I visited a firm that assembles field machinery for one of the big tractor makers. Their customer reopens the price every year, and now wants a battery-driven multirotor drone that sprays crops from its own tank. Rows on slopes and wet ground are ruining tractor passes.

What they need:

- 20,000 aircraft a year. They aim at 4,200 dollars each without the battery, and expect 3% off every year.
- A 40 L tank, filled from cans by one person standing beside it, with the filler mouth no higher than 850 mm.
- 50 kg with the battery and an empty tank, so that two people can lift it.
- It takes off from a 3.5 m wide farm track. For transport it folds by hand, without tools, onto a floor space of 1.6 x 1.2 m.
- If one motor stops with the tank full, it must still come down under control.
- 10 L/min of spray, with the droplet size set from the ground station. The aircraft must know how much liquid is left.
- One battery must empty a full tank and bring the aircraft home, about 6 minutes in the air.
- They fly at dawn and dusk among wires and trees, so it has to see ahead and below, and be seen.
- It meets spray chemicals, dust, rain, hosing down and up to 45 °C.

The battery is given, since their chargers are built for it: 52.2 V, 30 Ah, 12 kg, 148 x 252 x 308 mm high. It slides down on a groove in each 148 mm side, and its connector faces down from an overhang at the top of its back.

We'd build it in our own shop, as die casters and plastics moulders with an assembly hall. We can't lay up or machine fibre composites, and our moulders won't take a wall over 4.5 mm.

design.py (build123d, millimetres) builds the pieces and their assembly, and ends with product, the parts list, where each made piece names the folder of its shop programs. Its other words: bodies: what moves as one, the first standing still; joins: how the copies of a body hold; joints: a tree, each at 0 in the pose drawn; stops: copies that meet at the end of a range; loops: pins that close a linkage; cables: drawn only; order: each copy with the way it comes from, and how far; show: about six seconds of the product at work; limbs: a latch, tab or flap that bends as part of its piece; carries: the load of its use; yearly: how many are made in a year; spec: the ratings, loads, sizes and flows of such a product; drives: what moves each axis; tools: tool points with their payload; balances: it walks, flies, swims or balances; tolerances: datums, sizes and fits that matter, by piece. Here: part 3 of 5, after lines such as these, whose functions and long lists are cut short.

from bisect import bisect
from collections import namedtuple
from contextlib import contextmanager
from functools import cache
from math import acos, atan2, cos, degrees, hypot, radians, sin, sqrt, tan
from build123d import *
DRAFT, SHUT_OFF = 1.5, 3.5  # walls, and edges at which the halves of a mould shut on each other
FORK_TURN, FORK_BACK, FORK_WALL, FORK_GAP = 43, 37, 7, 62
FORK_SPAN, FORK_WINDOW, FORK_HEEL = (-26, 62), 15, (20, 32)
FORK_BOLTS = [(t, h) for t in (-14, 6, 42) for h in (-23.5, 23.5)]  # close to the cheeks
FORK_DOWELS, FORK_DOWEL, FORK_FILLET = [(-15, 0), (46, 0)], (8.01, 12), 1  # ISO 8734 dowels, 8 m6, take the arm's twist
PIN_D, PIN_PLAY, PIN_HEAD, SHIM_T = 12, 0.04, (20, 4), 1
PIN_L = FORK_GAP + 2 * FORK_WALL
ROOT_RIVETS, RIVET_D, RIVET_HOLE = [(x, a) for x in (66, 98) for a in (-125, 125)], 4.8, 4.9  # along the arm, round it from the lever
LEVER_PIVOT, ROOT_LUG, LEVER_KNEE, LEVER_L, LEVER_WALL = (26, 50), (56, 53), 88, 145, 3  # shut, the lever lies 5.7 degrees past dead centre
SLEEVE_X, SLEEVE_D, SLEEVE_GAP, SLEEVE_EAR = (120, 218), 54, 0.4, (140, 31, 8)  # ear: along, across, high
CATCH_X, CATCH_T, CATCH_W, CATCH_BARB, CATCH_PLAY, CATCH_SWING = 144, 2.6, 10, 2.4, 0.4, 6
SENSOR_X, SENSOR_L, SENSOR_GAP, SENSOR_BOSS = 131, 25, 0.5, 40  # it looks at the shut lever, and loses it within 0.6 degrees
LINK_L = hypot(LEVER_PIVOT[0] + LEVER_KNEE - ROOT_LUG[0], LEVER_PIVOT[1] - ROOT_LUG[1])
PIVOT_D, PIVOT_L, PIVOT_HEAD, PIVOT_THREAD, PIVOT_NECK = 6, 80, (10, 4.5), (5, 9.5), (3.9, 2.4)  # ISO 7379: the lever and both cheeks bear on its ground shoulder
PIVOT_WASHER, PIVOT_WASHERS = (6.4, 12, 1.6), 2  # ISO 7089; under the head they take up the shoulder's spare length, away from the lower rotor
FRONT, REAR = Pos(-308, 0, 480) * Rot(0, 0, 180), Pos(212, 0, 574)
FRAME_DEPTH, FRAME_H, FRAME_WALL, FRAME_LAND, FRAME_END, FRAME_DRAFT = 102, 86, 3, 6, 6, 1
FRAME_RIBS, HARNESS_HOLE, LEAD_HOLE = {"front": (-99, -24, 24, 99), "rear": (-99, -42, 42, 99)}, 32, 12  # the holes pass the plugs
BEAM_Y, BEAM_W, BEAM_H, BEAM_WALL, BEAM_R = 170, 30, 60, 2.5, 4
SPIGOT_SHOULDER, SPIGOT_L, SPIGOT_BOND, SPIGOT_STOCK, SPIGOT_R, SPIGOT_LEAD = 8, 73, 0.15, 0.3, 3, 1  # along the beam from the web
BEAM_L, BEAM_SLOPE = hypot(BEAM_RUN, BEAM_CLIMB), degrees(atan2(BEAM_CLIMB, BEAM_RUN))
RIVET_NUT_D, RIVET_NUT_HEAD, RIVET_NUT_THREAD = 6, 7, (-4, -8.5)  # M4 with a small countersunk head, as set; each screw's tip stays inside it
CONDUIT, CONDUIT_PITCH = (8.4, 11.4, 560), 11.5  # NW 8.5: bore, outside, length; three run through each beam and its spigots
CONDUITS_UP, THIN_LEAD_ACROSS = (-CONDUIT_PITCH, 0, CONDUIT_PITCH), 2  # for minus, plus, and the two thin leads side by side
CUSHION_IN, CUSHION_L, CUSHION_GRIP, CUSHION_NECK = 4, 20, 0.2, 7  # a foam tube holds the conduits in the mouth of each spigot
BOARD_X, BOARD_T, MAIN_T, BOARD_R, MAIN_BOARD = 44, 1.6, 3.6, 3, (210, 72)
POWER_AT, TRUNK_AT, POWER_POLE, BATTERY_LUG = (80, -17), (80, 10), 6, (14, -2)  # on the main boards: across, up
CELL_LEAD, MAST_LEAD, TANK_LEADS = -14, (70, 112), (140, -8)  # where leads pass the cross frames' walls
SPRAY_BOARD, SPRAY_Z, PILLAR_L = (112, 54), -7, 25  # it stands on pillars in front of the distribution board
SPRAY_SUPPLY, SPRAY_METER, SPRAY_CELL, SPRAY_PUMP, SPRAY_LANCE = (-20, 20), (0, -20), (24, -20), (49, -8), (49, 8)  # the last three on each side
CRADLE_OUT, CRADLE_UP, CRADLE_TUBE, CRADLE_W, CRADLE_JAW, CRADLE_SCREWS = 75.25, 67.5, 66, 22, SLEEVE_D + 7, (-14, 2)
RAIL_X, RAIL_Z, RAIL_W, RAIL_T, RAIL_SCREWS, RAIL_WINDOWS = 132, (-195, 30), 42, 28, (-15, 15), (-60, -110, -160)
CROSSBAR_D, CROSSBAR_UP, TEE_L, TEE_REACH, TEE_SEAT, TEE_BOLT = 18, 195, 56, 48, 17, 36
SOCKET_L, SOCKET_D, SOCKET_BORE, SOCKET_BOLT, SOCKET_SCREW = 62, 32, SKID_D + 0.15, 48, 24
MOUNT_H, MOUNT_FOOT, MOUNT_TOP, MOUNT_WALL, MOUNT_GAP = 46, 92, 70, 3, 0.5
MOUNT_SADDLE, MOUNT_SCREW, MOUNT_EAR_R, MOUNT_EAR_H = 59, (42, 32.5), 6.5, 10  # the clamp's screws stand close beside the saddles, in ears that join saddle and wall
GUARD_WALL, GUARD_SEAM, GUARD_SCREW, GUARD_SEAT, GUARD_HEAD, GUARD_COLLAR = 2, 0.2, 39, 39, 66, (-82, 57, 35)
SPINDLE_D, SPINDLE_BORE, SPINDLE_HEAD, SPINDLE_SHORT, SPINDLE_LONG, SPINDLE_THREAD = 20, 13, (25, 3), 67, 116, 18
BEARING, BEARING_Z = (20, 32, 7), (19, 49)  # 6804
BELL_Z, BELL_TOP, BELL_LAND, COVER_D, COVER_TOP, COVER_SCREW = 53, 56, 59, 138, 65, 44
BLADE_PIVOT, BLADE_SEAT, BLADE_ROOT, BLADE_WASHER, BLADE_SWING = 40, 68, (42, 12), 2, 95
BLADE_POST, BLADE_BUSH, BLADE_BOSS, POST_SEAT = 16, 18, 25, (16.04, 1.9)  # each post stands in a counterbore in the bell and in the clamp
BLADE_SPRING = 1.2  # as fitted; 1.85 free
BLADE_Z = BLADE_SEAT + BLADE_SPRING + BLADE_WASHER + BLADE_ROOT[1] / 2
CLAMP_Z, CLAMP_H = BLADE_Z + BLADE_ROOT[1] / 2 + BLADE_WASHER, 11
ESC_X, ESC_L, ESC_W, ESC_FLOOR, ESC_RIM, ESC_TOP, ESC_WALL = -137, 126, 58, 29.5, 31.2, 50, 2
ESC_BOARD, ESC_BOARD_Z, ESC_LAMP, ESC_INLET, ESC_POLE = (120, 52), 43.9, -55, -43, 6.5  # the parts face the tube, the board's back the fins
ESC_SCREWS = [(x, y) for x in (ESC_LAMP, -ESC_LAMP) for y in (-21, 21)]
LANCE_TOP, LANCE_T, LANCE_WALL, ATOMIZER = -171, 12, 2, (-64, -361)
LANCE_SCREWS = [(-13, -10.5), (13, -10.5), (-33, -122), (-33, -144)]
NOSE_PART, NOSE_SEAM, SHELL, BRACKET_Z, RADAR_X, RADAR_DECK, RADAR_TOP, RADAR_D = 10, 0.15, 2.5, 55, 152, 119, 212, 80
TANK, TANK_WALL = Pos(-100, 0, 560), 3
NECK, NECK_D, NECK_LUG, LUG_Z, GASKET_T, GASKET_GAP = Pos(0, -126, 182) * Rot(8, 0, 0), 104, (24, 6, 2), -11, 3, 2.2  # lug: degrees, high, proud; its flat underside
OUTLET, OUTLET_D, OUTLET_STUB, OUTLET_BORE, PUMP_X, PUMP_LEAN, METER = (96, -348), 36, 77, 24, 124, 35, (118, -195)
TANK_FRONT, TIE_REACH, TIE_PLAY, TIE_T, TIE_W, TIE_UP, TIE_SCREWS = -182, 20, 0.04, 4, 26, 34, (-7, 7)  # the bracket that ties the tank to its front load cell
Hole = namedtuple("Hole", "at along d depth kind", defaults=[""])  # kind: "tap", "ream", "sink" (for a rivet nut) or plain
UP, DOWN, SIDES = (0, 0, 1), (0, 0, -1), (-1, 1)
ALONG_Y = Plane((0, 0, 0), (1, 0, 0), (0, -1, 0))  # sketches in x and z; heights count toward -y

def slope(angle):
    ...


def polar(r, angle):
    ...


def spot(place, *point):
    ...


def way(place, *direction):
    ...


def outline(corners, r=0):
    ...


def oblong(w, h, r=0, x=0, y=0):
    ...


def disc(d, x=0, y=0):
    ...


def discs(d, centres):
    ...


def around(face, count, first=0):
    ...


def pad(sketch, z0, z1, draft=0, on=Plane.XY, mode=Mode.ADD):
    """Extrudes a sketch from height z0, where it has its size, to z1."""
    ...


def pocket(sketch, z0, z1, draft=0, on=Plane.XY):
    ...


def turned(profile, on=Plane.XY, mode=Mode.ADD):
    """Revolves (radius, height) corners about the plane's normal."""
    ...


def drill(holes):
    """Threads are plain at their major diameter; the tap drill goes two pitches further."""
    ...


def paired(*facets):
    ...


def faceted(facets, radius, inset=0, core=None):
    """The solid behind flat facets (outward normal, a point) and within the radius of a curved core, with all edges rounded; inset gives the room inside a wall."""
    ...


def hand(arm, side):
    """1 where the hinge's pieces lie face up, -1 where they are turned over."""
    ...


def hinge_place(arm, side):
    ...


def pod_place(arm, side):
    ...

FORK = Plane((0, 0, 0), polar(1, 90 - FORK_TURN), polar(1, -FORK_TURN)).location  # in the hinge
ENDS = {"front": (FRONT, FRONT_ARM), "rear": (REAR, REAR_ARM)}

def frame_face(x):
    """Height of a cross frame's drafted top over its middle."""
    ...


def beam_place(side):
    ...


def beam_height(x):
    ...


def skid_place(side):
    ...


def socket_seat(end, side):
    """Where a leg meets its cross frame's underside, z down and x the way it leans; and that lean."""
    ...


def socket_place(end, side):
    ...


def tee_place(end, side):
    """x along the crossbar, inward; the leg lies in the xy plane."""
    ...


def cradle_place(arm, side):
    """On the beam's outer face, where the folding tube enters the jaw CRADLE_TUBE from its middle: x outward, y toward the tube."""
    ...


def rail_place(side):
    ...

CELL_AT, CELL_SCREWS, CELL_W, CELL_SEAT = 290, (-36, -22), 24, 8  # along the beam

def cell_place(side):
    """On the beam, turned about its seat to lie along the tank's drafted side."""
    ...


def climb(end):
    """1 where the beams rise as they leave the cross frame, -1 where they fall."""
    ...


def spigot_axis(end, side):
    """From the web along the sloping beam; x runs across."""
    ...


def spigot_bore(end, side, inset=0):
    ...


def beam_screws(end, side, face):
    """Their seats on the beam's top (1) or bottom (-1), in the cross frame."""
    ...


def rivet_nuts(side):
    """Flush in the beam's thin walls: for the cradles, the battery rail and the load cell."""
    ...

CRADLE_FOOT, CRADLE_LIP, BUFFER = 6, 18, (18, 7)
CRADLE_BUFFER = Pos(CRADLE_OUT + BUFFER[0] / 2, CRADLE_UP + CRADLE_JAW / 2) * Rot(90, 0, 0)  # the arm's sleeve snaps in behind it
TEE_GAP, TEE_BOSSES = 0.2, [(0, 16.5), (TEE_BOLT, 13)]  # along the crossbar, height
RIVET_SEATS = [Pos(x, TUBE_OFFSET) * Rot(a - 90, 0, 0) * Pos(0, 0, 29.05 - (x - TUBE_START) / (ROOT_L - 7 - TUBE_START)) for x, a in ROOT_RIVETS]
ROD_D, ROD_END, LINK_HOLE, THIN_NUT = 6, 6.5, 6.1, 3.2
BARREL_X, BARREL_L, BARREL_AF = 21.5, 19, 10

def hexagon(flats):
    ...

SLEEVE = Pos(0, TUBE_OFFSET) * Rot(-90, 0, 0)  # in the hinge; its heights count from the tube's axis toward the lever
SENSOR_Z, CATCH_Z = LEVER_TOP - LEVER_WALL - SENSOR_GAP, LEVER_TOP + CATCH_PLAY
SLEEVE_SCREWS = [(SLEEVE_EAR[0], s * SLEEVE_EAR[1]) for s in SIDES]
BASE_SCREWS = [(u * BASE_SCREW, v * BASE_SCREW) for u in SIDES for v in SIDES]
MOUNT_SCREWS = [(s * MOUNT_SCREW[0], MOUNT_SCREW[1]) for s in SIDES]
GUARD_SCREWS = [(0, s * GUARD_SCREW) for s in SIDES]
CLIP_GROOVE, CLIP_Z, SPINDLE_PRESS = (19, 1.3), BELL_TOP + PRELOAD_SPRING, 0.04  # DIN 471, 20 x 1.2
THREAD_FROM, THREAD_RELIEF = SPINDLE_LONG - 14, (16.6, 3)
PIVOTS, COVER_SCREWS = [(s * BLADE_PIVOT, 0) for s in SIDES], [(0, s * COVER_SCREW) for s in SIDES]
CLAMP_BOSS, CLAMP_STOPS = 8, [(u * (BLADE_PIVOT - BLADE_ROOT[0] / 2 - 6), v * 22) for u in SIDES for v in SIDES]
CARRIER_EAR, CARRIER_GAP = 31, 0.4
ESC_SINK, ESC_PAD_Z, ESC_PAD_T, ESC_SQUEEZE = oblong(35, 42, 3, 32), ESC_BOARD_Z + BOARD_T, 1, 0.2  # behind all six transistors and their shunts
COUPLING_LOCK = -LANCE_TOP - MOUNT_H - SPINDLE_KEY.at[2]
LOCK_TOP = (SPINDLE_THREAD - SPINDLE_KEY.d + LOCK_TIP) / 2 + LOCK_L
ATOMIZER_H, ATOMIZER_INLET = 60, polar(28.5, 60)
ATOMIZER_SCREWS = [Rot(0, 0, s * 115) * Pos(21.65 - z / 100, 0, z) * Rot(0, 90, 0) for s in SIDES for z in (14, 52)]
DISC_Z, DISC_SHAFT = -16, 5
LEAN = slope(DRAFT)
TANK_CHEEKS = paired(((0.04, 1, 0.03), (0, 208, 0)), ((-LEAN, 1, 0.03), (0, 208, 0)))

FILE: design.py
TANK_CROWN, TANK_FALL, TANK_BACK, CROWN_ARC = 158, (56, 8), 146, 1100  # the top is a dome: its height, its fall to the front and to the back, its back, its radius across
TANK_ROUND, TANK_BROW, BELLY_ROUND, SUMP_ROUND, SUMP_BACK = 64, 18, 36, 34, 72  # radii of the top, under its shoulders, of belly and sump; the sump's flat back
BELLY_FRONT, BELLY_KNEE, BELLY_ARC = -158, -95, 330  # under the knee its front sweeps back in one arc
TANK_UNDER = [(-400, 400 * LEAN), (0, 0), (400, 400 * slope(BEAM_SLOPE)), (400, 400), (-400, 400)]  # the shoulders climb with the beams
TANK_FLANKS = paired(((LEAN, 1, -0.02), (0, 152, 0)), ((-LEAN, 1, -0.02), (0, 152, 0)))
TANK_BELLY = [(UP, (0, 0, 70)), ((1, 0, 0), (140, 0, 0)), ((0.3, 0, -1), (140, 0, -296)), ((1, 0, 0.6), (140, 0, -10)), *TANK_FLANKS]
TANK_SUMP = [(UP, (0, 0, -160)), ((-1, 0, 0), (-108, 0, 0)), ((1, 0, 0), (200, 0, 0)), ((-1, 0, -0.88), (-112, 0, -248)), ((-0.1, 0, -1), (0, 0, -376)), ((LEAN, 0, -1), (0, 0, -376)),
             *paired(((LEAN, 1, -0.05), (0, 126, -300)), ((-LEAN, 1, -0.05), (0, 126, -300)))]
TANK_GROOVE = [((-1, 0, 0), (METER[0], 0, 0)), ((1, 0, 0), (200, 0, 0)), ((-0.8, 0, 1), (METER[0], 0, -70)), (DOWN, (0, 0, -400)), *paired(((-0.8, 1, 0), (METER[0], 42, 0)))]
TANK_TICKS = [*[(f, z) for f in TANK_FLANKS[:2] for z in (-185, -61)], *[(f, 43) for f in TANK_CHEEKS[:2]]]  # facet and height of 10, 20 and 30 litres; 40 stand at the foot of the neck
LEVEL = NECK.inverse()  # the tank is drawn as it hangs in its mould, from the mouth of its upright neck
OUTLET_AXIS = Plane(spot(LEVEL, 0, 0, OUTLET[1]), z_dir=(1, 0, 0))
METER_SCREWS, INSERT_WALL, INSERT_FLANGE = [(s * 30, 0) for s in SIDES], 1.5, 1
CELL_NOSE = (FRONT.position.X - TANK.position.X - TANK_FRONT + INSERT_FLANGE + TIE_PLAY, 70)  # the front cell's face, and the height of its screws
FRONT_TIE = FRONT * Pos(CELL_NOSE[0] + TIE_REACH + TIE_T, 0, CELL_NOSE[1]) * Rot(0, 0, 180)
CELL_H = (TANK.position.Z - beam_height(TANK.position.X)) * cos(radians(BEAM_SLOPE)) - BEAM_H / 2
PEG_SOCKET = (13.6, 7.5, 12)  # a screw's head under each shoulder stands in the side cell: mouth, depth, taper
TIE_INSERTS = [*[cell_place(s) * Pos(CELL_SEAT, 0, CELL_H - INSERT_FLANGE) * Rot(180, 0, 0) for s in SIDES], FRONT_TIE * Pos(TIE_REACH + TIE_T + TIE_PLAY, 0, TIE_UP) * Rot(0, -90, 0)]
TANK_HOLES = [Hole(spot(LEVEL, OUTLET_STUB, 0, OUTLET[1]), (-1, 0, 0), OUTLET_BORE, 6), *[Hole(spot(LEVEL, METER[0], y, METER[1]), (-1, 0, 0), 4 + 2 * INSERT_WALL, 5) for y, _ in METER_SCREWS],
              *[Hole(spot(p, 0, 0, -INSERT_FLANGE), way(p, *DOWN), 6 + 2 * INSERT_WALL, 5) for p in [(TANK * NECK).inverse() * seat for seat in TIE_INSERTS]]]


def lugs(profile, angle):
    return around(Solid.revolve(Plane.XZ * outline(profile), angle, Axis.Z), 4, -angle / 2)


def level_tick(facet, z, inset):
    (a, b, c), (_, y, level) = facet
    start = Vector(10, y - (10 * a + (z - level) * c) / b, z) + Vector(a, b, c).normalized() * 1.6
    return LEVEL * turned([(0, -3), (1 + inset, -3), (2 + inset, 0), (2 + inset, 22), (1 + inset, 25), (0, 25)], Plane(start, z_dir=(1, -a / b, 0)), Mode.PRIVATE)


def tank_belly(inset):
    arc = BELLY_ARC - BELLY_ROUND
    side = disc(2 * arc, BELLY_FRONT + BELLY_ARC, BELLY_KNEE) + oblong(2 * arc, 400, 0, BELLY_FRONT + BELLY_ARC, BELLY_KNEE + 200)
    return faceted(TANK_BELLY, BELLY_ROUND, inset, pad(side.face(), -200, 200, on=ALONG_Y, mode=Mode.PRIVATE).solid())


def tank_top(inset):
    crown, front, back = TANK_CROWN - TANK_ROUND, TANK_FRONT + TANK_ROUND, TANK_BACK - TANK_ROUND
    with BuildPart() as dome:
        with BuildSketch(Plane.XZ.rotated((-15, 0, 0))):
            with BuildLine():
                eaves = [TangentArc((0, CROWN_ARC), (x, CROWN_ARC - fall), tangent=(x, 0)) @ 1 for x, fall in zip((front, back), TANK_FALL)]
                Polyline(eaves[0], (front, CROWN_ARC - 200), (back, CROWN_ARC - 200), eaves[1])
            make_face()
        revolve(axis=Axis.X, revolution_arc=30)
    with BuildPart() as top:
        add(faceted(TANK_CHEEKS, TANK_ROUND, inset, Pos(0, 0, crown - CROWN_ARC) * dome.solid()))
        under = offset(outline(TANK_UNDER, 100), -inset, mode=Mode.PRIVATE).face() if inset else outline(TANK_UNDER, 100)
        pad(under, -250, 250, on=ALONG_Y, mode=Mode.INTERSECT)
        fillet(top.edges(Select.NEW), TANK_BROW - inset)
    return top.part


def tank_sump(inset):
    with BuildPart() as sump:
        add(faceted(TANK_SUMP, SUMP_ROUND, inset))
        split(bisect_by=Plane.YZ.offset(SUMP_BACK - inset), keep=Keep.BOTTOM)
        fillet(sump.faces().sort_by(Axis.X)[-1].edges(), 7 - inset)
    return sump.part


def tank_form(inset, neck=0):
    r = NECK_D / 2 - inset
    with BuildPart() as tank:
        add(LEVEL * tank_belly(inset))
        add(LEVEL * faceted(TANK_GROOVE, 10, -inset), mode=Mode.SUBTRACT)
        fillet(tank.edges(Select.NEW), 8 - inset)
        for form in (tank_top(inset), tank_sump(inset)):
            add(LEVEL * form)
            fillet(tank.edges(Select.NEW), 4 + inset)
        turned([(0, -70), (r + 8, -70), (r, -22), (r, neck), (0, neck)])
        fillet(tank.edges(Select.NEW), 2 + inset)
        angle, high, proud = NECK_LUG
        if inset:
            add(around(turned([(0, -11), (0.5, -11), (2.4, -7.5), (3.1, -2), (3.1, 2), (2.4, 7.5), (0.5, 11), (0, 11)], Plane((r - 2.2, 0, LUG_Z + 2.8), (-1, 0, 0), (0, 1, 0)), Mode.PRIVATE), 4))  # the wall sinks in behind each lug
        else:
            add(lugs([(r - 1, LUG_Z), (r + proud, LUG_Z), (r + proud, LUG_Z + 2), (r - 1, LUG_Z + high + 2)], angle))  # the collar snaps over these
        spout, tip = OUTLET_D / 2 - inset, OUTLET_STUB - inset
        turned([(0, 50), (spout, 50), *([(spout, tip - 1), (spout - 1.5, tip)] if inset else [(spout, tip)]), (0, tip)], OUTLET_AXIS)
        if inset:
            fillet(tank.edges(Select.NEW), inset + 0.8)
        add([level_tick(*tick, inset) for tick in TANK_TICKS], mode=Mode.SUBTRACT)
    return tank.part


def make_tank():
    with BuildPart() as tank:
        add(tank_form(0))
        add(tank_form(TANK_WALL, 1), mode=Mode.SUBTRACT)
        drill(TANK_HOLES)
    return tank.part


def spout_bore(past=0):
    """Corners of the passage, from the pilot to the mouth."""
    long, r = OUTLET[0] - OUTLET_STUB, OUTLET_BORE / 2
    return [(r - 2.5, -TANK_WALL), (r - 2.3, 3), (OUTLET_D / 2 - 4.2, 3), (OUTLET_D / 2 - 4 + past / 50, long + past)]


def make_tank_spout():
    """Welded on the tank's stub. Its thread is M36 x 2, for the filter's union."""
    long, r = OUTLET[0] - OUTLET_STUB, OUTLET_BORE / 2
    with BuildPart() as spout:
        turned([*spout_bore(), (OUTLET_D / 2, long), (OUTLET_D / 2, 0), (r, 0), (r - 0.2, -TANK_WALL)], Plane.YZ)
    return spout.part


TIE_BACK = TIE_REACH + TIE_T
TIE_PROFILE = [(0, -4.8), (TIE_BACK, -4.8), (TIE_BACK, TIE_UP + 8), (TIE_BACK - 1.5, TIE_UP + 13), (TIE_REACH + 1.5, TIE_UP + 13), (TIE_REACH, TIE_UP + 8), (TIE_REACH, 11.5), (TIE_REACH - 7, 4.8), (0, 4.8)]
TIE_HOLES = [*[Hole((TIE_BACK, y, 0), (-1, 0, 0), 4.3, TIE_BACK + 1) for y in TIE_SCREWS], Hole((TIE_BACK, 0, TIE_UP), (-1, 0, 0), 7, TIE_T + 1)]


def make_tank_bracket():
    with BuildPart() as bracket:
        pad(outline(TIE_PROFILE), -TIE_W / 2, TIE_W / 2, on=ALONG_Y)
        drill(TIE_HOLES)
    return bracket.part


COLLAR_R, COLLAR_SKIRT, COLLAR_TOP, COLLAR_LEDGE, TAB_Z, TAB_R, TAB_FROM, TAB_ANGLE, CAP_TURN = 56, 23, 4, 1.5, 1.5, 59, 27, 36, 48  # ledge and twist lock
COLLAR_WINDOW = oblong(25, NECK_LUG[1] + 0.5, 1, 0, LUG_Z - GASKET_GAP + (NECK_LUG[1] + 0.5) / 2)  # its lower edge bears on the lug and keeps the gasket squeezed
CAP_R, CAP_FOOT, CAP_UNDER, CAP_BAR = TAB_R + 3, -1, COLLAR_TOP + GASKET_GAP, 15


def sectors(profile, start, end):
    """Four equal pieces of a turned ring."""
    return around(Solid.revolve(Plane.XZ * outline(profile), end - start, Axis.Z), 4, TAB_FROM + start)


def make_filler_collar():
    """Heights count from the step that bears on the neck's gasket."""
    r = NECK_D / 2
    with BuildPart() as collar:
        turned([(r + NECK_LUG[2] + 0.3, -COLLAR_SKIRT), (COLLAR_R - 0.3, -COLLAR_SKIRT), (COLLAR_R, TAB_Z), (COLLAR_R, COLLAR_TOP), (r - 2.6, COLLAR_TOP), (r - 2.8, COLLAR_LEDGE),
                (r - 5, COLLAR_LEDGE), (r - 5, 0), (r + 0.1, 0), (r + 0.35, 3 - COLLAR_SKIRT)])
        add(sectors([(COLLAR_R - 1, TAB_Z), (TAB_R, TAB_Z), (TAB_R, COLLAR_TOP), (COLLAR_R - 1, COLLAR_TOP)], 0, TAB_ANGLE))
        for across in (ALONG_Y, Plane.YZ):
            pocket(COLLAR_WINDOW, -60, 60, on=across)
    return collar.part


def cap_windows():
    """Over each claw, for the steel that forms its face and its lead-in ramp."""
    ramp = pad(outline([(-3, TAB_Z - 1.4), (8, TAB_Z), (45, TAB_Z), (45, -2), (-3, -2)]), 30, 70, on=Plane.YZ, mode=Mode.PRIVATE)
    ring = turned([(COLLAR_R - 0.2, 0), (TAB_R + 0.7, 0), (TAB_R + 0.85, 10), (COLLAR_R - 0.2 - 10 * slope(SHUT_OFF), 10)], mode=Mode.PRIVATE)
    for angle, s in ((-1, -1), (TAB_ANGLE, 1)):
        ring = ring.solid().split(Plane((0, 0, TAB_Z), z_dir=(*polar(1, angle + 90 * s), -slope(SHUT_OFF))), Keep.BOTTOM)
    windows = around(ring, 4, TAB_FROM)
    return [window - claw for window, claw in zip(windows, around(ramp, 4, TAB_FROM))]


def make_tank_cap():
    """A twist cap: four claws turn under the collar's tabs, up to their stops."""
    top, bore, spigot = CAP_UNDER + SHELL, TAB_R + 0.3, NECK_D / 2 - TANK_WALL
    with BuildPart() as cap:
        turned([(bore + 0.15, CAP_FOOT), (CAP_R, CAP_FOOT), (CAP_R - 0.2, top - 1), (CAP_R - 1.2, top), (6, top), (6, CAP_UNDER),
                (spigot - 2, CAP_UNDER), (spigot - 1.8, 2.7), (spigot - 0.2, 2.7), (spigot, CAP_UNDER), (bore - 0.05, CAP_UNDER)])
        add(sectors([(COLLAR_R + 0.4, CAP_FOOT), (CAP_R - 1, CAP_FOOT), (CAP_R - 1, CAP_UNDER + 1), (COLLAR_R + 0.25, CAP_UNDER + 1)], 0, 90 - CAP_TURN))
        add(cap_windows(), mode=Mode.SUBTRACT)
        pad([rib for a in (45, 90, 135) for rib in around(oblong(38, 2.2, 0, 34), 2, a)], top - 0.5, top + 5, 2)
        pad(around(oblong(43, 3, 1, 36.5), 2), top - 0.5, top + CAP_BAR, 1)  # the grip bar
    return cap.part


def make_vent_valve():
    with BuildPart() as valve:
        turned([(0, -8), (5, -8), (6.6, -SHELL), (6, -SHELL), (6, 0), (11, 0), (11, 3), (8, 5), (0, 5)])
    return valve.part


def make_strainer():
    r = NECK_D / 2 - TANK_WALL
    with BuildPart() as basket:
        turned([(r, 1), (r, 0), (r - 2.3, 0), (r - 9, -80), (0, -80), (0, -79), (r - 10, -79), (r - 3.3, 1)])
        pocket([*around(disc(9, 28), 10), *around(disc(9, 13), 5)], -81, -78)
    return basket.part


# The filter, from the middle of its cross; its inside is. All four threads are M36 x 2.
FILTER_PORT, PUMP_NIPPLE, UNION_PITCH = 44, 11, 2
SEAL, SEAL_FITTED = (24, 32, 2), 1.7
FERRULE_D, FERRULE_BORE, FERRULE_FLANGE, FERRULE_L, FERRULE_SEAT = 24, 19.5, (32.5, 2.5), 11.5, 4
UNION_D, UNION_L, UNION_SHOULDER, UNION_THREAD, UNION_RUN_OUT = 42, 17.5, 3, 11, 3.5
FILTER_END, FILTER_NOSE, FILTER_BORE, FILTER_WALL, FILTER_BOSS = 36, (33.4, 2.5), 28, 2.5, 29
SCREEN_D, SCREEN_T, SCREEN_MESH, SCREEN_SEAT = 22, 0.4, 3, 1
CAP_SEAL = (27, 33, 2)
UNIONS = [Plane((OUTLET[0] - PUMP_X, 0, 0), z_dir=(1, 0, 0)), *[Plane((0, s * (FILTER_PORT - PUMP_NIPPLE), 0), z_dir=(0, -s, 0)) for s in SIDES]]  # the mouths of spout and pumps, z toward the cross
FERRULE_END = SEAL_FITTED + FERRULE_L
FILTER_FLOOR = OUTLET[0] - PUMP_X + FERRULE_END + FILTER_WALL
SCREEN_L = FILTER_END + SEAL_FITTED + SCREEN_SEAT - FILTER_FLOOR + FILTER_WALL


def filter_bores(past=0):
    """The ferrules' seats with their ports, and the chamber with the screen's seat."""
    mouth, r, port, seat = FERRULE_END - FERRULE_SEAT - past, FERRULE_D / 2, FERRULE_BORE / 2, SCREEN_D / 2 + 0.05
    socket = [(0, mouth), (r + (FERRULE_END - mouth) / 100, mouth), (r, FERRULE_END)]
    ends = [[(0, FERRULE_END)], *[[(port, FERRULE_END), (port - 0.1, FERRULE_END + 10), (0, FERRULE_END + 10)]] * 2]
    chamber = [(0, FILTER_FLOOR - FILTER_WALL), (seat, FILTER_FLOOR - FILTER_WALL), (seat + 0.3, FILTER_FLOOR), (FILTER_BORE / 2, FILTER_FLOOR),
               (FILTER_BORE / 2 + (FILTER_END + past - FILTER_FLOOR) / 100, FILTER_END + past), (0, FILTER_END + past)]
    return [*[turned(socket + end, on, Mode.PRIVATE) for end, on in zip(ends, UNIONS)], turned(chamber, Plane.YZ, Mode.PRIVATE)]


def make_filter_cross():
    """The liquid comes in through the middle of the screen, and leaves round it for the two pumps."""
    nose, long = FILTER_NOSE
    with BuildPart() as cross:
        turned([(0, FILTER_FLOOR - FILTER_WALL - 0.5), (OUTLET_D / 2, FILTER_FLOOR - FILTER_WALL), (OUTLET_D / 2, FILTER_END - long),
                (nose / 2, FILTER_END - long / 2), (nose / 2, FILTER_END), (0, FILTER_END)], Plane.YZ)
        for on in UNIONS:
            pad(disc(FILTER_BOSS), FERRULE_END - FERRULE_SEAT, on.origin.length, on=on)
        add(filter_bores(), mode=Mode.SUBTRACT)
    return cross.part


def make_union_ferrule():
    (flange, thick), r, bore = FERRULE_FLANGE, FERRULE_D / 2, FERRULE_BORE / 2
    with BuildPart() as ferrule:
        turned([(bore + FERRULE_L / 100, 0), (flange / 2, 0), (flange / 2 - 0.05, thick), (r + 0.4, thick), (r + 0.08, thick + 0.4), (r, FERRULE_L), (bore, FERRULE_L)])
    return ferrule.part


FILTER_CAP_L = 17


def cup_moulding(long, closed):
    """The union nut, or the cap. Its floor's inner face lies at z = 0, its mouth below."""
    mouth, core, r = UNION_SHOULDER - long, (OUTLET_D - UNION_PITCH) / 2, SCREEN_D / 2 + 0.05
    with BuildPart() as cup:
        turned([(0, 0), (core - 0.6, 0), (core - 0.05, -0.6), (core + 0.1, mouth), (UNION_D / 2, mouth), (UNION_D / 2 - 0.4, UNION_SHOULDER - 0.8), (UNION_D / 2 - 1, UNION_SHOULDER), (0, UNION_SHOULDER)])
        pad(around(oblong(4.4, 2.6, 0, UNION_D / 2), 12), mouth, UNION_SHOULDER - 1, 1)
        if closed:
            turned([(0, 0), (r + 0.6, 0), (r, SCREEN_SEAT), (0, SCREEN_SEAT)], mode=Mode.SUBTRACT)  # centres the screen
        else:
            pocket(disc(FERRULE_D + 1), 0, UNION_SHOULDER)
    return cup.part


def threaded_cup(long, closed):
    with BuildPart() as cup:
        add(cup_moulding(long, closed))
        pocket(disc(OUTLET_D), UNION_SHOULDER - long, -UNION_RUN_OUT)
    return cup.part


def make_union_nut():
    return threaded_cup(UNION_L, False)


def make_filter_cap():
    return threaded_cup(FILTER_CAP_L, True)


def make_filter_screen():
    rows = int(SCREEN_L / SCREEN_MESH) - 3
    with BuildPart() as screen:
        add(make_ring(SCREEN_D - 2 * SCREEN_T, SCREEN_D, SCREEN_L))
        column = [oblong(SCREEN_MESH - 0.6, SCREEN_MESH - 0.6, 0, 0, SCREEN_L / 2 + SCREEN_MESH * (k - (rows - 1) / 2)) for k in range(rows)]
        add(around(pad(column, SCREEN_D / 2 - 1, SCREEN_D / 2 + 1, on=Plane.YZ, mode=Mode.PRIVATE), 22), mode=Mode.SUBTRACT)
    return screen.part


PUMP_L, PUMP_OUTLET, PUMP_SOCKET = 104, (20, 44), (76, 42)  # along the axis, from the axis


def make_pump():
    """z runs outboard from the inlet's shoulder; y is up."""
    with BuildPart() as pump:
        turned([(0, -PUMP_NIPPLE), (OUTLET_D / 2, -PUMP_NIPPLE), (OUTLET_D / 2, 0), (20, 0), (20, 7), (29, 11), (29, 36), (26, 38), (26, PUMP_L - 14), (0, PUMP_L - 14)])
        pad(oblong(56, 58, 12), PUMP_L - 16, PUMP_L, 8)
        pad(around(disc(8, 28), 4, 45), 14, 40)
        pad(around(disc(5, 24), 4, 45), PUMP_L, PUMP_L + 1.5)
        pad(oblong(14, 18, 3, 0, PUMP_SOCKET[0]), -20, -PUMP_SOCKET[1], on=ALONG_Y)
        pad(disc(13, 0, PUMP_OUTLET[0]), -20, -PUMP_OUTLET[1], on=ALONG_Y)
        turned([(0, -12), (8, -12), (8, 14), (24, 14), (24, 27), (13.1, 27), (13.1, 56), (0, 56)], mode=Mode.SUBTRACT)
        pocket(disc(8.5, 0, PUMP_OUTLET[0]), -18, -PUMP_OUTLET[1] - 1, on=ALONG_Y)
    return pump.part


def make_pump_impeller():
    with BuildPart() as impeller:
        turned([(0, 24), (21, 24), (21, 26.9), (13, 26.9), (13, 55.9), (0, 55.9)])  # the stem holds the driven magnets
        pad(around(Pos(13, 0) * Rot(0, 0, 35) * oblong(14, 2), 6), 15, 24)
    return impeller.part


def make_flowmeter():
    with BuildPart() as meter:
        pad(oblong(48, 64, 4), 0, 26)
        chamfer(meter.edges().group_by(Axis.Z)[-1], 2)
        pad(oblong(70, 14, 6), 0, 5)
        pad([disc(15, s * 12, 13) for s in SIDES], -44, 44, on=ALONG_Y)
        for s in SIDES:  # the hoses' union nuts
            pad([Pos(u * 12, 13) * outline([polar(10.5, 60 * k) for k in range(6)]) for u in SIDES], s * 34, s * 43, on=ALONG_Y)
        pocket([disc(8.5, s * 12, 13) for s in SIDES], -45, 45, on=ALONG_Y)
        pocket(discs(4.5, METER_SCREWS), -1, 6)
    return meter.part


def make_side_load_cell():
    with BuildPart() as cell:
        pad(outline([(-43, 0), (-15, 0), (-15, 1.5), (24, 1.5), (24, CELL_H), (-8, CELL_H), (-10, 6), (-43, 6)]), -CELL_W / 2, CELL_W / 2, on=ALONG_Y)
        mouth, deep, taper = PEG_SOCKET
        pocket(disc(mouth, CELL_SEAT), CELL_H, CELL_H - deep, taper)
        pocket([disc(4.5, u) for u in CELL_SCREWS], -1, 7)
    return cell.part


def make_front_load_cell():
    """On the back of the front frame's web; its saddle carries the tank's rounded brow, and its nose the bracket that ties the tank to it."""
    top = lambda x: TANK.position.Z - FRONT.position.Z + (TANK.position.X - FRONT.position.X + x) * LEAN
    with BuildPart() as cell:
        pad(outline([(0, 14), (0, 42), (-22, 52), (CELL_NOSE[0], 62), (CELL_NOSE[0], top(-30) + 4), (-35, top(-35) + 4), (-44, top(-44)), (-45, top(-45)), (-45, 68), (-49.5, 66), (-49.5, 56), (-30, 38), (-6, 32), (-6, 14)]), -18, 18, on=ALONG_Y)
        pocket([disc(10, -32, 52), disc(36.04, -44, top(-44) + 18)], -19, 19, on=ALONG_Y)
        pocket([disc(4.5, y, 24) for y in (-11, 11)], -7, 1, on=Plane.YZ)
        pocket([disc(4, y, CELL_NOSE[1]) for y in TIE_SCREWS], CELL_NOSE[0], CELL_NOSE[0] - 13, on=Plane.YZ)
    return cell.part


# ---------------------------------------------------------------- standard parts

HEADS = {"ISO4762": {3: (5.5, 3), 4: (7, 4), 5: (8.5, 5), 6: (10, 6), 8: (13, 8)}, "ISO7380": {3: (5.7, 1.65), 4: (7.6, 2.2), 6: (10.5, 3.3), 8: (14, 4.4)},
         "TAPPING": {2.9: (5.5, 2.4), 3.5: (6.6, 2.9)}}
NUTS = {4: (7, 5), 5: (8, 6.2), 6: (10, 7), 12: (18, 6)}


def make_screw(standard, d, length):
    (head, high), r = HEADS[standard][d], d / 2
    crown = [(head / 2, high * 0.9), (head * 0.45, high)] if standard == "ISO4762" else [(head / 2, high * 0.2), (head * 0.42, high * 0.6), (head * 0.3, high)]
    tip = [(r * 0.2, -length), (r, 0.8 * d - length)] if standard == "TAPPING" else [(r * 0.77, -length), (r, 0.12 * d - length)]
    with BuildPart() as screw:
        turned([(0, -length), *tip, (r, 0), (head / 2, 0), *crown, (0, high)])
        pocket(outline([polar(head * (0.27 if standard == "ISO4762" else 0.2), 60 * k) for k in range(6)]), high * 0.45, high + 1)
    return screw.part

def make_shoulder_screw():
    r, (head, high), (d, long), (neck, relief) = PIVOT_D / 2, PIVOT_HEAD, PIVOT_THREAD, PIVOT_NECK
    with BuildPart() as screw:
        turned([(0, -PIVOT_L - long), (d / 2 - 0.6, -PIVOT_L - long), (d / 2, 0.6 - PIVOT_L - long), (d / 2, -PIVOT_L - relief), (neck / 2, -PIVOT_L - relief), (neck / 2, -PIVOT_L),
                (r, -PIVOT_L), (r, 0), (head / 2, 0), (head / 2, high - 0.5), (head / 2 - 0.5, high), (0, high)])
        pocket(hexagon(3), high - 2.5, high + 1)
    return screw.part


def make_nut(d):
    flats, high = NUTS[d]
    with BuildPart() as nut:
        pad(hexagon(flats), 0, high if d > 8 else high - 1.8)
        pad(disc(flats - 0.6), 0, high)
        pocket(disc(d), 0, high)
    return nut.part


def make_ring(bore, d, high):
    with BuildPart() as ring:
        turned([(bore / 2, 0), (d / 2, 0), (d / 2, high), (bore / 2, high)])
    return ring.part


def make_circlip():
    with BuildPart() as clip:
        pad([disc(23.4, -0.4), *[disc(4.6, 11.2, s * 3.4) for s in SIDES]], 0, 1.2)
        pocket([disc(CLIP_GROOVE[0]), oblong(10, 1.8, 0, 12), *[disc(2, 11.5, s * 3.4) for s in SIDES]], -1, 2)
    return clip.part


def make_rivet_nut():
    r, head, (neck, end) = RIVET_NUT_D / 2, RIVET_NUT_HEAD / 2, RIVET_NUT_THREAD
    with BuildPart() as nut:
        turned([(2.35, 0), (head, 0), (r, r - head), (r, end + 0.4), (r - 0.4, end), (2, end), (2, neck), (2.35, neck)])
    return nut.part


def make_conduit_cushion():
    """A slit foam tube as it sits: squeezed between the spigot's bore and the conduits, and swelling into the gaps between these."""
    bore, span = spigot_axis("front", 1).location.inverse() * spigot_bore("front", 1, -CUSHION_GRIP), (CUSHION_IN, CUSHION_IN + CUSHION_L)
    with BuildPart() as cushion:
        add(bore)
        pad(oblong(BEAM_W, BEAM_H), *span, mode=Mode.INTERSECT)
        pocket([*discs(CONDUIT[1] - 2 * CUSHION_GRIP, [(0, up) for up in CONDUITS_UP]), oblong(CUSHION_NECK, 2 * CONDUIT_PITCH)], *span)
    return cushion.part


def make_blade_spring():
    with BuildPart() as spring:
        turned([(8.15, 0), (15.75, BLADE_SPRING - 0.8), (15.75, BLADE_SPRING), (8.15, 0.8)])
    return spring.part


def make_tank_insert(d):
    bore, r = d / 2, d / 2 + INSERT_WALL
    with BuildPart() as insert:
        turned([(bore, 0), (r + 1.5, 0), (r + 1.5, -INSERT_FLANGE), (r, -INSERT_FLANGE), (r, -9), (r - 1, -11), (0, -11), (0, -9), (bore, -9)])
    return insert.part


def make_thumb_screw():
    with BuildPart() as screw:
        turned([(0, -12), (2.3, -12), (3, -11.3), (3, 0), (6, 0), (6, 10), (12, 10), (12, 14.5), (11.5, 15), (0, 15)])
    return screw.part


def make_set_screw(d, length, tip):
    with BuildPart() as screw:
        turned([(0, -length), (tip / 2, -length), (d / 2, (d - tip) / 2 - length), (d / 2, 0), (0, 0)])
        pocket(outline([polar(0.29 * d, 60 * k) for k in range(6)]), 0, -0.6 * d)
    return screw.part


def make_blind_rivet():
    with BuildPart() as rivet:
        turned([(1.3, 1.5), (3, 1.2), (RIVET_D, 0.3), (RIVET_D, 0), (RIVET_HOLE / 2, 0), (RIVET_HOLE / 2, -8), (2, -8.5), (1.3, -8.5)])  # as set, it fills its hole
    return rivet.part


def make_pillar():
    with BuildPart() as pillar:
        pad(outline([polar(3.17, 60 * k) for k in range(6)]), 0, PILLAR_L)
        pad(disc(3), 0, -8)
        pocket(disc(3), PILLAR_L, PILLAR_L - 8)
    return pillar.part


def make_spindle_cap():
    r = SPINDLE_BORE / 2 + 0.1
    with BuildPart() as cap:
        turned([(r - 2, 0), (r - 2, -8), (r - 0.6, -8), (r, -7), (r, 0), (14, 0), (14, 1), (8, 2.5), (0, 2.5), (0, 0)])
    return cap.part


def make_grommet(bore, hole, wall):
    r, lip = hole / 2, hole / 2 + 1
    with BuildPart() as grommet:
        turned([(bore / 2, 1.5), (lip + 0.5, 1.5), (lip + 0.5, 0), (r, 0), (r, -wall), (lip, -wall), (r - 0.5, -wall - 2), (bore / 2, -wall - 2)])
    return grommet.part


HARNESS_POWER, HARNESS_SIGNAL, HARNESS_SENSOR = 3.2, 8.5, 7.5  # the leads' places in the bundle
HARNESS_WAVE = 14  # the bundle waves this far up and down in the tube


def make_harness_clamp():
    with BuildPart() as clamp:
        add(make_grommet(0, HARNESS_HOLE + 0.2, FRAME_END))
        pocket([*around(disc(5.5, HARNESS_POWER, HARNESS_POWER), 4), *around(disc(3, 0, HARNESS_SIGNAL), 2), disc(4, HARNESS_SIGNAL), disc(2.5, HARNESS_SENSOR, -HARNESS_SENSOR)], -10, 2)
    return clamp.part


def make_lock_sensor():
    with BuildPart() as sensor:
        pad(disc(5), SENSOR_Z, SENSOR_Z - SENSOR_L)
        pad(outline([polar(4.6, 60 * k) for k in range(6)]), SENSOR_BOSS, SENSOR_BOSS + 2.7)
    return sensor.part


# ---------------------------------------------------------------- places, in the order of assembly

PLACES, BODIES, STEPS, SCREWS = {}, {"frame": []}, [[]], {}
JOINS, JOINTS, LIMBS, STOPS, LOOPS, DRIVES, CABLES = [], [], [], [], [], [], []
FLIP = Rot(180, 0, 0)
ARMS = {"front left": ("front", -1), "front right": ("front", 1), "rear left": ("rear", -1), "rear right": ("rear", 1)}
# Each arm's upper and lower rotor: heading of a blade from +x, and 1 if it turns counter-clockwise from above
ROTORS = {"front left": ((168, -1), (8, 1)), "front right": ((170, 1), (6, -1)), "rear left": ((99, 1), (84, -1)), "rear right": ((112, -1), (170, 1))}
SPLAY = {"front": (35, 12), "rear": (12, 35)}  # of the folded upper and lower blades, outward from their arm


def stowed():
    """The rotors' parked angles, and the blades' angles when both are laid back along their arm."""
    rotors = {}
    for name, (end, side) in ARMS.items():
        pod = pod_place(ENDS[end][1], side)
        up, back = way(pod, *UP), way(pod, -1, 0, 0)
        aft = (Vector(1, 0, 0) - up * up.X).normalized()
        root = degrees(atan2(back.dot(up.cross(aft)), back.dot(aft)))
        for level, (heading, spin), splay in zip(("upper", "lower"), ROTORS[name], SPLAY[end]):
            rotors[f"{name} {level} rotor"] = round(spin * (root - hand(ENDS[end][1], side) * splay - 90 - heading)) % 360
    return rotors, {f"{rotor} blade {k}": angle for rotor in rotors for k, angle in ((1, -90), (2, 90))}


def knee_angle(fold):
    """How far the clamp's link has turned in its lever, from shut past dead centre, when the arm is folded."""
    span = (spot(Rot(0, 0, -fold), *ROOT_LUG, 0) - Vector(LEVER_PIVOT)).length
    past_centre = atan2(ROOT_LUG[1] - LEVER_PIVOT[1], LINK_L)
    return round(degrees(acos((LEVER_KNEE ** 2 + LINK_L ** 2 - span ** 2) / (2 * LEVER_KNEE * LINK_L)) + past_centre) - 0.01, 2)


PARKED, BLADES_IN = stowed()
FOLDED = {end: {name + " toggle": knee_angle(arm.fold - 0.1) for name in ARMS if ARMS[name][0] == end} for end, (_, arm) in ENDS.items()}  # where sleeve and cradle first touch
CATCHES = [name + " catch" for name in ARMS]


def fit(piece, places, body="frame", comes=UP, travel=60):
    """Puts copies in as one step, from a direction in the piece's own coordinates; gives their names."""
    places = places if isinstance(places, list) else [places]
    names = [f"{piece}-{len(PLACES.get(piece, [])) + k + 1}" for k in range(len(places))]
    PLACES.setdefault(piece, []).extend(places)
    BODIES.setdefault(body, []).extend(names)
    STEPS[-1].append({"put": list(names), "from": way(places[0], *comes), "travel": travel})
    return names if len(names) > 1 else names[0]


def with_it(piece, place, body):
    """The other part of the unit that was just put in."""
    name = fit(piece, place, body)
    STEPS[-1].pop()
    STEPS[-1][-1]["put"].append(name)
    return name


@contextmanager
def group(name, comes, travel):
    STEPS.append([])
    yield
    steps = STEPS.pop()
    STEPS[-1] += [{"group": name, "steps": [{"put": steps[0]["put"]}, *steps[1:]]}, {"put": ["@" + name], "from": comes, "travel": travel}]


def screws(standard, d, length, places, body="frame", sunk=0):
    """Machine screws are A4-80; those without a lock nut have a threadlocking patch."""
    name = {"ISO4762": "Cap screw M", "ISO7380": "Button screw M", "TAPPING": "Tapping screw "}[standard] + f"{d}x{length}"
    SCREWS[name] = (standard, d, length)
    return fit(name, places, body, travel=length + sunk + 2)


def each(place, centres, z=0):
    return [place * Pos(x, y, z) for x, y in centres]


def bolts(d, length, places, grip, body="frame"):
    screws("ISO4762", d, length, places, body)
    fit(f"Lock nut M{d}", [p * Pos(0, 0, -grip) * FLIP for p in places], body, travel=length - grip + 1)


def hinge(name, on, place, axis=UP, moves=None, **more):
    JOINTS.append({"name": name, "type": "hinge", "on": on, "moves": moves or name, "at": place.position, "axis": way(place, *axis), **more})


def drive(joint, fixed, moving, rated, peak, rpm):
    DRIVES.append({"joint": joint, "by": [fixed, moving], "rated": rated, "peak": peak, "speed": 6 * rpm, "brake": False})


def build_frame():
    along = way(beam_place(1), 1, 0, 0)
    frames, beams = [fit("Front frame", FRONT)], []
    for s, name in zip(SIDES, ("Left beam", "Right beam")):
        beams.append(fit(name, beam_place(s), comes=(1, 0, 0), travel=SPIGOT_L))
        JOINS.extend([nut, beams[-1], "crimp"] for row in rivet_nuts(s) for nut in fit("Rivet nut", row, travel=12))
    frames.append(fit("Rear frame", REAR, comes=along, travel=SPIGOT_L))
    JOINS.extend([beam, frame, "glue"] for beam in beams for frame in frames)  # structural epoxy fills the play round each spigot
    for face in SIDES:
        screws("ISO4762", 5, 10, [ENDS[end][0] * p for end in ENDS for s in SIDES for p in beam_screws(end, s, face)])
    for s in SIDES:  # the conduits come taped on their leads, and keep them off nuts, screws and cast edges
        conduits = [fit("Conduit", beam_place(s) * Pos((BEAM_L - CONDUIT[2]) / 2, 0, up) * Rot(0, 90, 0), travel=CONDUIT[2]) for up in CONDUITS_UP]
        for end, frame, side in zip(ENDS, frames, (-s, s)):
            cushion = fit("Conduit cushion", ENDS[end][0] * spigot_axis(end, side).location * Rot(0, 0, 90 - 90 * climb(end)), comes=DOWN, travel=2 * CUSHION_L)
            JOINS.extend([cushion, held, "press"] for held in (frame, *conduits))
    with group("landing gear", DOWN, 80):
        fit("Crossbar", [tee_place(end, 1) * Pos(TEE_SEAT, 0, 0) for end in ENDS])
        for s, name in zip(SIDES, ("left skid", "right skid")):
            with group(name, (0, s, 0), 60):
                fit("Skid", skid_place(s))
                for end in ENDS:
                    tee, socket = tee_place(end, s), socket_place(end, s)
                    fit("Right-hand tee half", tee)
                    fit("Left-hand tee half", tee, comes=DOWN)
                    bolts(4, 40, [tee * Pos(0, 0, TEE_BOSSES[0][1])], 2 * TEE_BOSSES[0][1])
                    fit(end.title() + " leg socket", socket, comes=DOWN)
                    bolts(4, 40, [socket * Pos(0, SOCKET_D / 2 + 0.25, SOCKET_BOLT) * Rot(-90, 0, 0)], SOCKET_D + 0.5)
            for end in ENDS:
                bolts(4, 35, [tee_place(end, s) * Pos(TEE_BOLT, 0, TEE_BOSSES[1][1])], 2 * TEE_BOSSES[1][1])
    for end, s in ARMS.values():
        arm, frame = ENDS[end][1], frames[end == "rear"]
        fork, cradle = hinge_place(arm, s) * FORK, cradle_place(arm, s)
        screws("ISO4762", 5, 14, [socket_seat(end, s)[0] * Pos(u * SOCKET_SCREW, 0, -FRAME_LAND) * FLIP for u in SIDES])
        JOINS.append([fit("Harness clamp", fork * Pos(FORK_WINDOW, 0, -FORK_BACK - FRAME_END) * FLIP, travel=10), frame, "press"])
        JOINS.extend([dowel, frame, "press"] for dowel in fit("Fork dowel", each(fork, FORK_DOWELS, -FORK_BACK - FRAME_END), travel=10))
        fit("Hinge fork", fork)
        bolts(6, 25, each(fork, FORK_BOLTS, FORK_WALL - FORK_BACK), FORK_WALL + FRAME_END)
        hook = fit("Arm cradle", cradle, comes=(1, 0, 0))
        JOINS.append([fit("Cradle buffer", cradle * CRADLE_BUFFER, travel=10), hook, "press"])
        screws("ISO4762", 4, 14, [cradle * Pos(CRADLE_FOOT, v, 0) * Rot(0, 90, 0) for v in CRADLE_SCREWS])
    for s in SIDES:
        fit("Battery rail", rail_place(s))
        screws("ISO4762", 4, 10, each(rail_place(s), [(0, v) for v in RAIL_SCREWS], SHELL), sunk=RAIL_T + 8)
        fit("Side load cell", cell_place(s))
        screws("ISO7380", 4, 14, each(cell_place(s), [(u, 0) for u in CELL_SCREWS], 6))
    fit("Grommet", FRONT * Pos(0, 0, CELL_LEAD) * Rot(0, -90, 0), travel=10)
    fit("Grommet", [REAR * Pos(MAST_LEAD[0], s * MAST_LEAD[1], frame_face(MAST_LEAD[0])) * Rot(0, -FRAME_DRAFT, 0) for s in SIDES], travel=10)
    fit("Large grommet", [REAR * Pos(0, s * TANK_LEADS[0], TANK_LEADS[1]) * Rot(0, -90, 0) for s in SIDES], travel=10)
    fit("Front load cell", FRONT, comes=(-1, 0, 0))
    screws("ISO7380", 4, 12, [FRONT * Pos(-6, y, 24) * Rot(0, -90, 0) for y in (-11, 11)])
    fit("Tank bracket", FRONT_TIE)
    screws("ISO7380", 4, 35, [FRONT_TIE * Pos(0, y, 0) * Rot(0, -90, 0) for y in TIE_SCREWS])


def build_motor(name, arm, at, lower, heading, spin):
    """at is the mount's face. The bell, with its fan and blades, turns round the fixed spindle."""
    up = way(at, *(DOWN if lower else UP))
    aft = (Vector(1, 0, 0) - up * up.X).normalized()
    hub = Plane(at.position, aft * cos(radians(heading)) + up.cross(aft) * sin(radians(heading)), way(at, *UP)).location
    with group(name + " motor", way(at, *UP), 30):  # built, run and balanced on the bench
        base = fit("Motor base", at, arm)
        shaft = fit("Lower spindle" if lower else "Upper spindle", at, arm, DOWN, SPINDLE_LONG + 5)
        stator = fit("Stator", at, arm, travel=SPINDLE_LONG)
        screws("ISO4762", 4, 16, each(at, BASE_SCREWS, 5), arm)  # they travel with the motor, and are driven through the bell's four large vents
        with group(name + " bell", way(at, *UP), SPINDLE_LONG):
            bell = fit("Motor bell", hub, name)
            for z, comes in zip(BEARING_Z, (DOWN, UP)):
                if comes == UP:
                    fit("Bearing spacer", at * Pos(0, 0, BEARING_Z[0] + BEARING[2]), arm, travel=35)
                race = fit("Bearing outer ring", hub * Pos(0, 0, z), name, comes, 20)
                JOINS.extend([[race, bell, "press"], [race, bell, "glue"]])  # coated with anaerobic retaining compound (Loctite 648), shrunk into the bare seat at 80 C and cured there
                with_it("Bearing inner ring", at * Pos(0, 0, z), arm)  # a push fit
            ring = fit("Magnet ring", hub, name, DOWN)
        fit("Bearing spring", at * Pos(0, 0, BELL_TOP), arm, travel=SPINDLE_LONG - BELL_TOP + 5)  # it holds the inner rings on the base's shoulder with more than the rotor's thrust
        JOINS.extend([[shaft, base, "press"], [stator, base, "glue"], [ring, bell, "glue"], [fit("Circlip", at * Pos(0, 0, CLIP_Z), arm), shaft, "snap"]])
    fit("Cooling cover", hub, name, travel=SPINDLE_LONG - BELL_TOP + 5)
    screws("ISO7380", 3, 12, each(hub, COVER_SCREWS, COVER_TOP), name)
    if not lower:
        JOINS.append([fit("Spindle cap", at * Pos(0, 0, SPINDLE_SHORT), arm, travel=12), shaft, "press"])
    hinge(name, arm, hub, (0, 0, -spin if lower else spin))
    drive(name, stator, ring, 12, 17, 2300)
    fit("Blade post", each(hub, PIVOTS, BLADE_SEAT - POST_SEAT[1]), name)
    fit("Blade spring", each(hub, PIVOTS, BLADE_SEAT), name)
    washers = fit("Blade washer", each(hub, PIVOTS, BLADE_SEAT + BLADE_SPRING), name)
    for k, washer in enumerate(washers):
        pivot, part = hub * Rot(0, 0, 180 * (1 - k)) * Pos(BLADE_PIVOT, 0, BLADE_Z) * Rot(180 * lower, 0, 0), f"{name} blade {k + 1}"
        with group(part, way(at, *UP), 30):
            core, copy = (fit(shot + (" CCW" if spin > 0 else " CW"), pivot, part) for shot in ("Spar", "Blade"))
            JOINS.append([copy, core, "overmould"])
            JOINS.append([fit("Blade bush", pivot * Pos(0, 0, -BLADE_ROOT[1] / 2), part, travel=15), copy, "press"])
        hinge(part, name, pivot, range=[-BLADE_SWING, BLADE_SWING], holds_by=[washer, copy])
    fit("Blade washer", each(hub, PIVOTS, CLAMP_Z - BLADE_WASHER), name)
    fit("Blade clamp", hub * Pos(0, 0, CLAMP_Z), name)
    screws("ISO7380", 8, 40, each(hub, PIVOTS, CLAMP_Z + CLAMP_BOSS), name)


def build_lance(name, arm, pod):
    lance, head = pod * Pos(0, 0, LANCE_TOP) * Rot(90, 0, 0), pod * Pos(ATOMIZER[0], 0, ATOMIZER[1])
    coupling = fit("Lance coupling", pod * Pos(0, 0, LANCE_TOP), arm, DOWN, 25)
    fit("Lance lock screw", pod * Pos(LOCK_TOP, 0, LANCE_TOP + COUPLING_LOCK) * Rot(0, 90, 0), arm, travel=12)
    JOINS.append([fit("Lance body", lance, arm, DOWN, 30), coupling, "clamp"])
    with group(name, way(lance, *UP), 50):
        housing = fit("Atomizer housing", head, arm)
        motor = fit("Atomizer motor", head, arm, travel=90)
        rotor = with_it("Atomizer rotor", head, name)
        screws("ISO7380", 3, 8, [head * p for p in ATOMIZER_SCREWS[:2]], arm)
        screws("ISO7380", 3, 8, [head * p for p in ATOMIZER_SCREWS[2:]], arm)
        JOINS.append([fit("Feed cone", head, arm, DOWN, 25), housing, "weld"])  # ultrasonic
        fit("Atomizer disc", head, name, DOWN, 25)
        fit("Lock nut M4", head * Pos(0, 0, DISC_Z) * FLIP, name, travel=10)
    JOINS.append([fit("Lance cover", lance, arm, travel=30), coupling, "clamp"])
    screws("TAPPING", 2.9, 22, each(lance, LANCE_SCREWS, LANCE_T + 0.3), arm)
    JOINS.append([fit("Anti-drip valve", head * Pos(*ATOMIZER_INLET), arm, travel=20), housing, "press"])  # the port's toothed collet grips the stem
    hinge(name, arm, head)
    drive(name, motor, rotor, 0.2, 0.3, 14000)  # 5 L/min takes 0.14 before drag


def build_controller(name, arm, at):
    """A sealed unit, which is plugged to its leads before it goes on the tube."""
    with group(name, way(at, *UP), 60):
        carrier = fit("Controller carrier", at, arm)
        JOINS.append([fit("Controller gasket", at, arm), carrier, "glue"])
        with group(name + " board", way(at, *UP), 40):
            card = fit("Controller board", at * Pos(0, 0, ESC_PAD_Z) * FLIP, arm)
            JOINS.extend([fit(plug, at, arm, DOWN), card, "solder"] for plug in ("Controller plug", "Motor plug"))
        gap_pad, case, lens = fit("Thermal pad", at, arm), fit("Controller case", at, arm), fit("Lamp lens", at * Pos(ESC_LAMP, 0, ESC_TOP), arm)
        JOINS.extend([[gap_pad, case, "glue"], [lens, case, "glue"]])  # the pad is only tacky, and squeezed by the case; the lens is bedded in sealant
        screws("TAPPING", 2.9, 16, [at * Pos(x, y, ESC_TOP + 2 * (x == ESC_LAMP)) for x, y in ESC_SCREWS], arm)
    return carrier


def build_link(body, at):
    """It is set until the shut lever holds the heel on the fork without play, and then locked."""
    barrel, along = at * Pos(BARREL_X, 0, 0), Rot(0, 90, 0) * Rot(0, 0, 90)
    with group(body, way(at, 0, 1, 0), 30):
        fit("Root eye rod", at, body)
        fit("Link nut", barrel * along * Pos(0, 0, -THIN_NUT), body, travel=15)
        fit("Link barrel", barrel, body, (1, 0, 0), 15)
        with group(body + " end", way(at, 1, 0, 0), 15):
            fit("Knee eye rod", at * Pos(LINK_L, 0, 0) * Rot(0, 0, 180), body)
            fit("Fine link nut", barrel * along * Pos(0, 0, BARREL_L), body, DOWN, 15)


def build_arm(name):
    end, side = ARMS[name]
    arm, body, number = ENDS[end][1], name + " arm", list(ARMS).index(name) + 1
    at, pod = hinge_place(arm, side), pod_place(arm, side)
    upright = Rot(90 - 90 * hand(arm, side), 0, 0)  # pins go in from above
    lever = at * Pos(*LEVER_PIVOT)
    link = at * Pos(*ROOT_LUG) * Rot(0, 0, degrees(atan2(LEVER_PIVOT[1] - ROOT_LUG[1], LEVER_PIVOT[0] + LEVER_KNEE - ROOT_LUG[0])))
    with group(body, way(at * FORK, *UP), 80):
        root = fit("Arm root", at, body)
        tube = fit(name.capitalize() + " arm tube", pod, body, (1, 0, 0), 80)
        JOINS.extend([fit("Blind rivet", at * seat, body, travel=12), root, "crimp"] for seat in RIVET_SEATS)  # all four go in before the first is set; they clock the tube while its glue cures, and back the glue up
        sleeve, catch = fit("Arm sleeve", at * SLEEVE * FLIP, body), fit("Catch sleeve", at * SLEEVE, body)
        JOINS.extend([half, tube, "clamp"] for half in (sleeve, catch))
        screws("TAPPING", 3.5, 16, each(at * SLEEVE, SLEEVE_SCREWS, SLEEVE_EAR[2]), body)
        fit("Arm lock sensor", at * SLEEVE * Pos(SENSOR_X, 0), body, travel=40)
        build_link(name + " link", link)
        JOINS.extend([[tube, root, "glue"], [fit("Link pin", link * Pos(0, 0, -7), body), root, "press"]])
        handle = fit("Clamp lever", lever, name + " lever")
        STEPS[-1][-1] = {"put": [handle], "path": [way(at, -CATCH_BARB, 0, 0), way(at, 0, 35, 0)]}
        JOINS.append([fit("Knee pin", lever * Pos(LEVER_KNEE, 0, -12), name + " lever"), handle, "press"])
    fit("Hinge shim", [at * Pos(0, 0, s * (FORK_GAP - SHIM_T - 0.1) / 2 - SHIM_T / 2) for s in SIDES], comes=(*polar(1, -FORK_TURN - 30), 0))
    fit("Hinge pin", at * upright * Pos(0, 0, PIN_L / 2), travel=PIN_L + 2)
    under = at * upright * FLIP * Pos(0, 0, PIN_L / 2)
    fit("Pin washer", under, travel=10)
    screws("ISO7380", 6, 12, under * Pos(0, 0, 1.6))
    pivot = lever * upright * Pos(0, 0, PIN_L / 2 + PIVOT_WASHERS * PIVOT_WASHER[2])
    for k in range(PIVOT_WASHERS, 0, -1):
        fit("Lever washer", pivot * Pos(0, 0, -k * PIVOT_WASHER[2]), travel=10)
    fit("Lever screw", pivot, travel=PIVOT_L + PIVOT_THREAD[1] + 2)
    fit("Lock nut M5", pivot * Pos(0, 0, -PIVOT_L) * FLIP, travel=PIVOT_THREAD[1] + 1)  # tight on the shoulder, so that it cannot pinch the fork
    hinge(name + " fold", "frame", at, DOWN, body, range=[-0.3, arm.fold])  # heel, link and pins give a little at dead centre
    LIMBS.append({"name": name + " catch", "of": catch, "box": [(CATCH_X - CATCH_BARB - 1, -CATCH_W, SLEEVE_D / 2 + 0.5), (CATCH_X + CATCH_T + 1, CATCH_W, CATCH_Z + 10)],
                  "at": spot(at * SLEEVE, CATCH_X + CATCH_T / 2, 0, SLEEVE_D / 2 + 0.5), "axis": way(at * SLEEVE, 0, 1, 0), "range": [0, CATCH_SWING]})
    hinge(name + " lever", "frame", lever)
    hinge(name + " toggle", name + " lever", lever * Pos(LEVER_KNEE, 0), UP, name + " link", range=[0, knee_angle(arm.fold)],
          after={**PARKED, **BLADES_IN, name + " catch": CATCH_SWING, **(FOLDED["front"] if end == "rear" else {})}, holds_by=[f"Cradle buffer-{number}", catch])
    LOOPS.append({"between": [name + " link", body], "at": link.position, "axis": way(at, *UP)})
    STOPS.extend([{"joint": name + " fold", "at": 0, "between": [root, f"Hinge fork-{number}"]}, {"joint": name + " toggle", "at": 0, "between": [handle, root]},
                  {"joint": name + " toggle", "at": knee_angle(arm.fold), "between": [sleeve, f"Arm cradle-{number}"]}])

    halves = {" upper": pod, " lower": pod * FLIP}
    controller = Pos(ESC_X, 0, 0) * Rot(90, 0, 0)
    for level, half in halves.items():
        JOINS.extend([[fit("Motor mount", half, body), tube, "clamp"], [build_controller(name + level + " controller", body, half * controller), tube, "clamp"]])
    for half in halves.values():
        screws("ISO4762", 5, 20, each(half, MOUNT_SCREWS, MOUNT_EAR_H), body)  # tightened crosswise to 3 N m
        screws("TAPPING", 3.5, 16, half * controller * Pos(0, CARRIER_EAR + 2.5, 8), body)
    for lower, (level, half) in enumerate(halves.items()):
        build_motor(name + level + " rotor", body, half * Pos(0, 0, MOUNT_H), lower, *ROTORS[name][lower])
    for half in halves.values():
        fit("Pod guard", half, body, (0, -1, 0), 90)
        screws("ISO7380", 4, 35, each(half * ALONG_Y.location, GUARD_SCREWS, GUARD_HEAD), body)
    if end == "front":
        fit("Radio antenna", pod * FLIP * Pos(0, 0, MOUNT_H + THREAD_FROM - 3), body, travel=25)
    else:
        build_lance(name.split()[1] + " atomizer", body, pod)


MAIN_FACE = Plane.YZ.location * Pos(0, 0, BOARD_X + MAIN_T)  # in a cross frame
SPRAY_FACE = MAIN_FACE * Pos(0, SPRAY_Z, PILLAR_L + BOARD_T)
SPRAY_SOCKETS = [SPRAY_METER, *[(s * u, v) for u, v in (SPRAY_CELL, SPRAY_PUMP, SPRAY_LANCE) for s in SIDES]]
BATTERY_LUGS = [(s * BATTERY_LUG[0], BATTERY_LUG[1]) for s in SIDES]
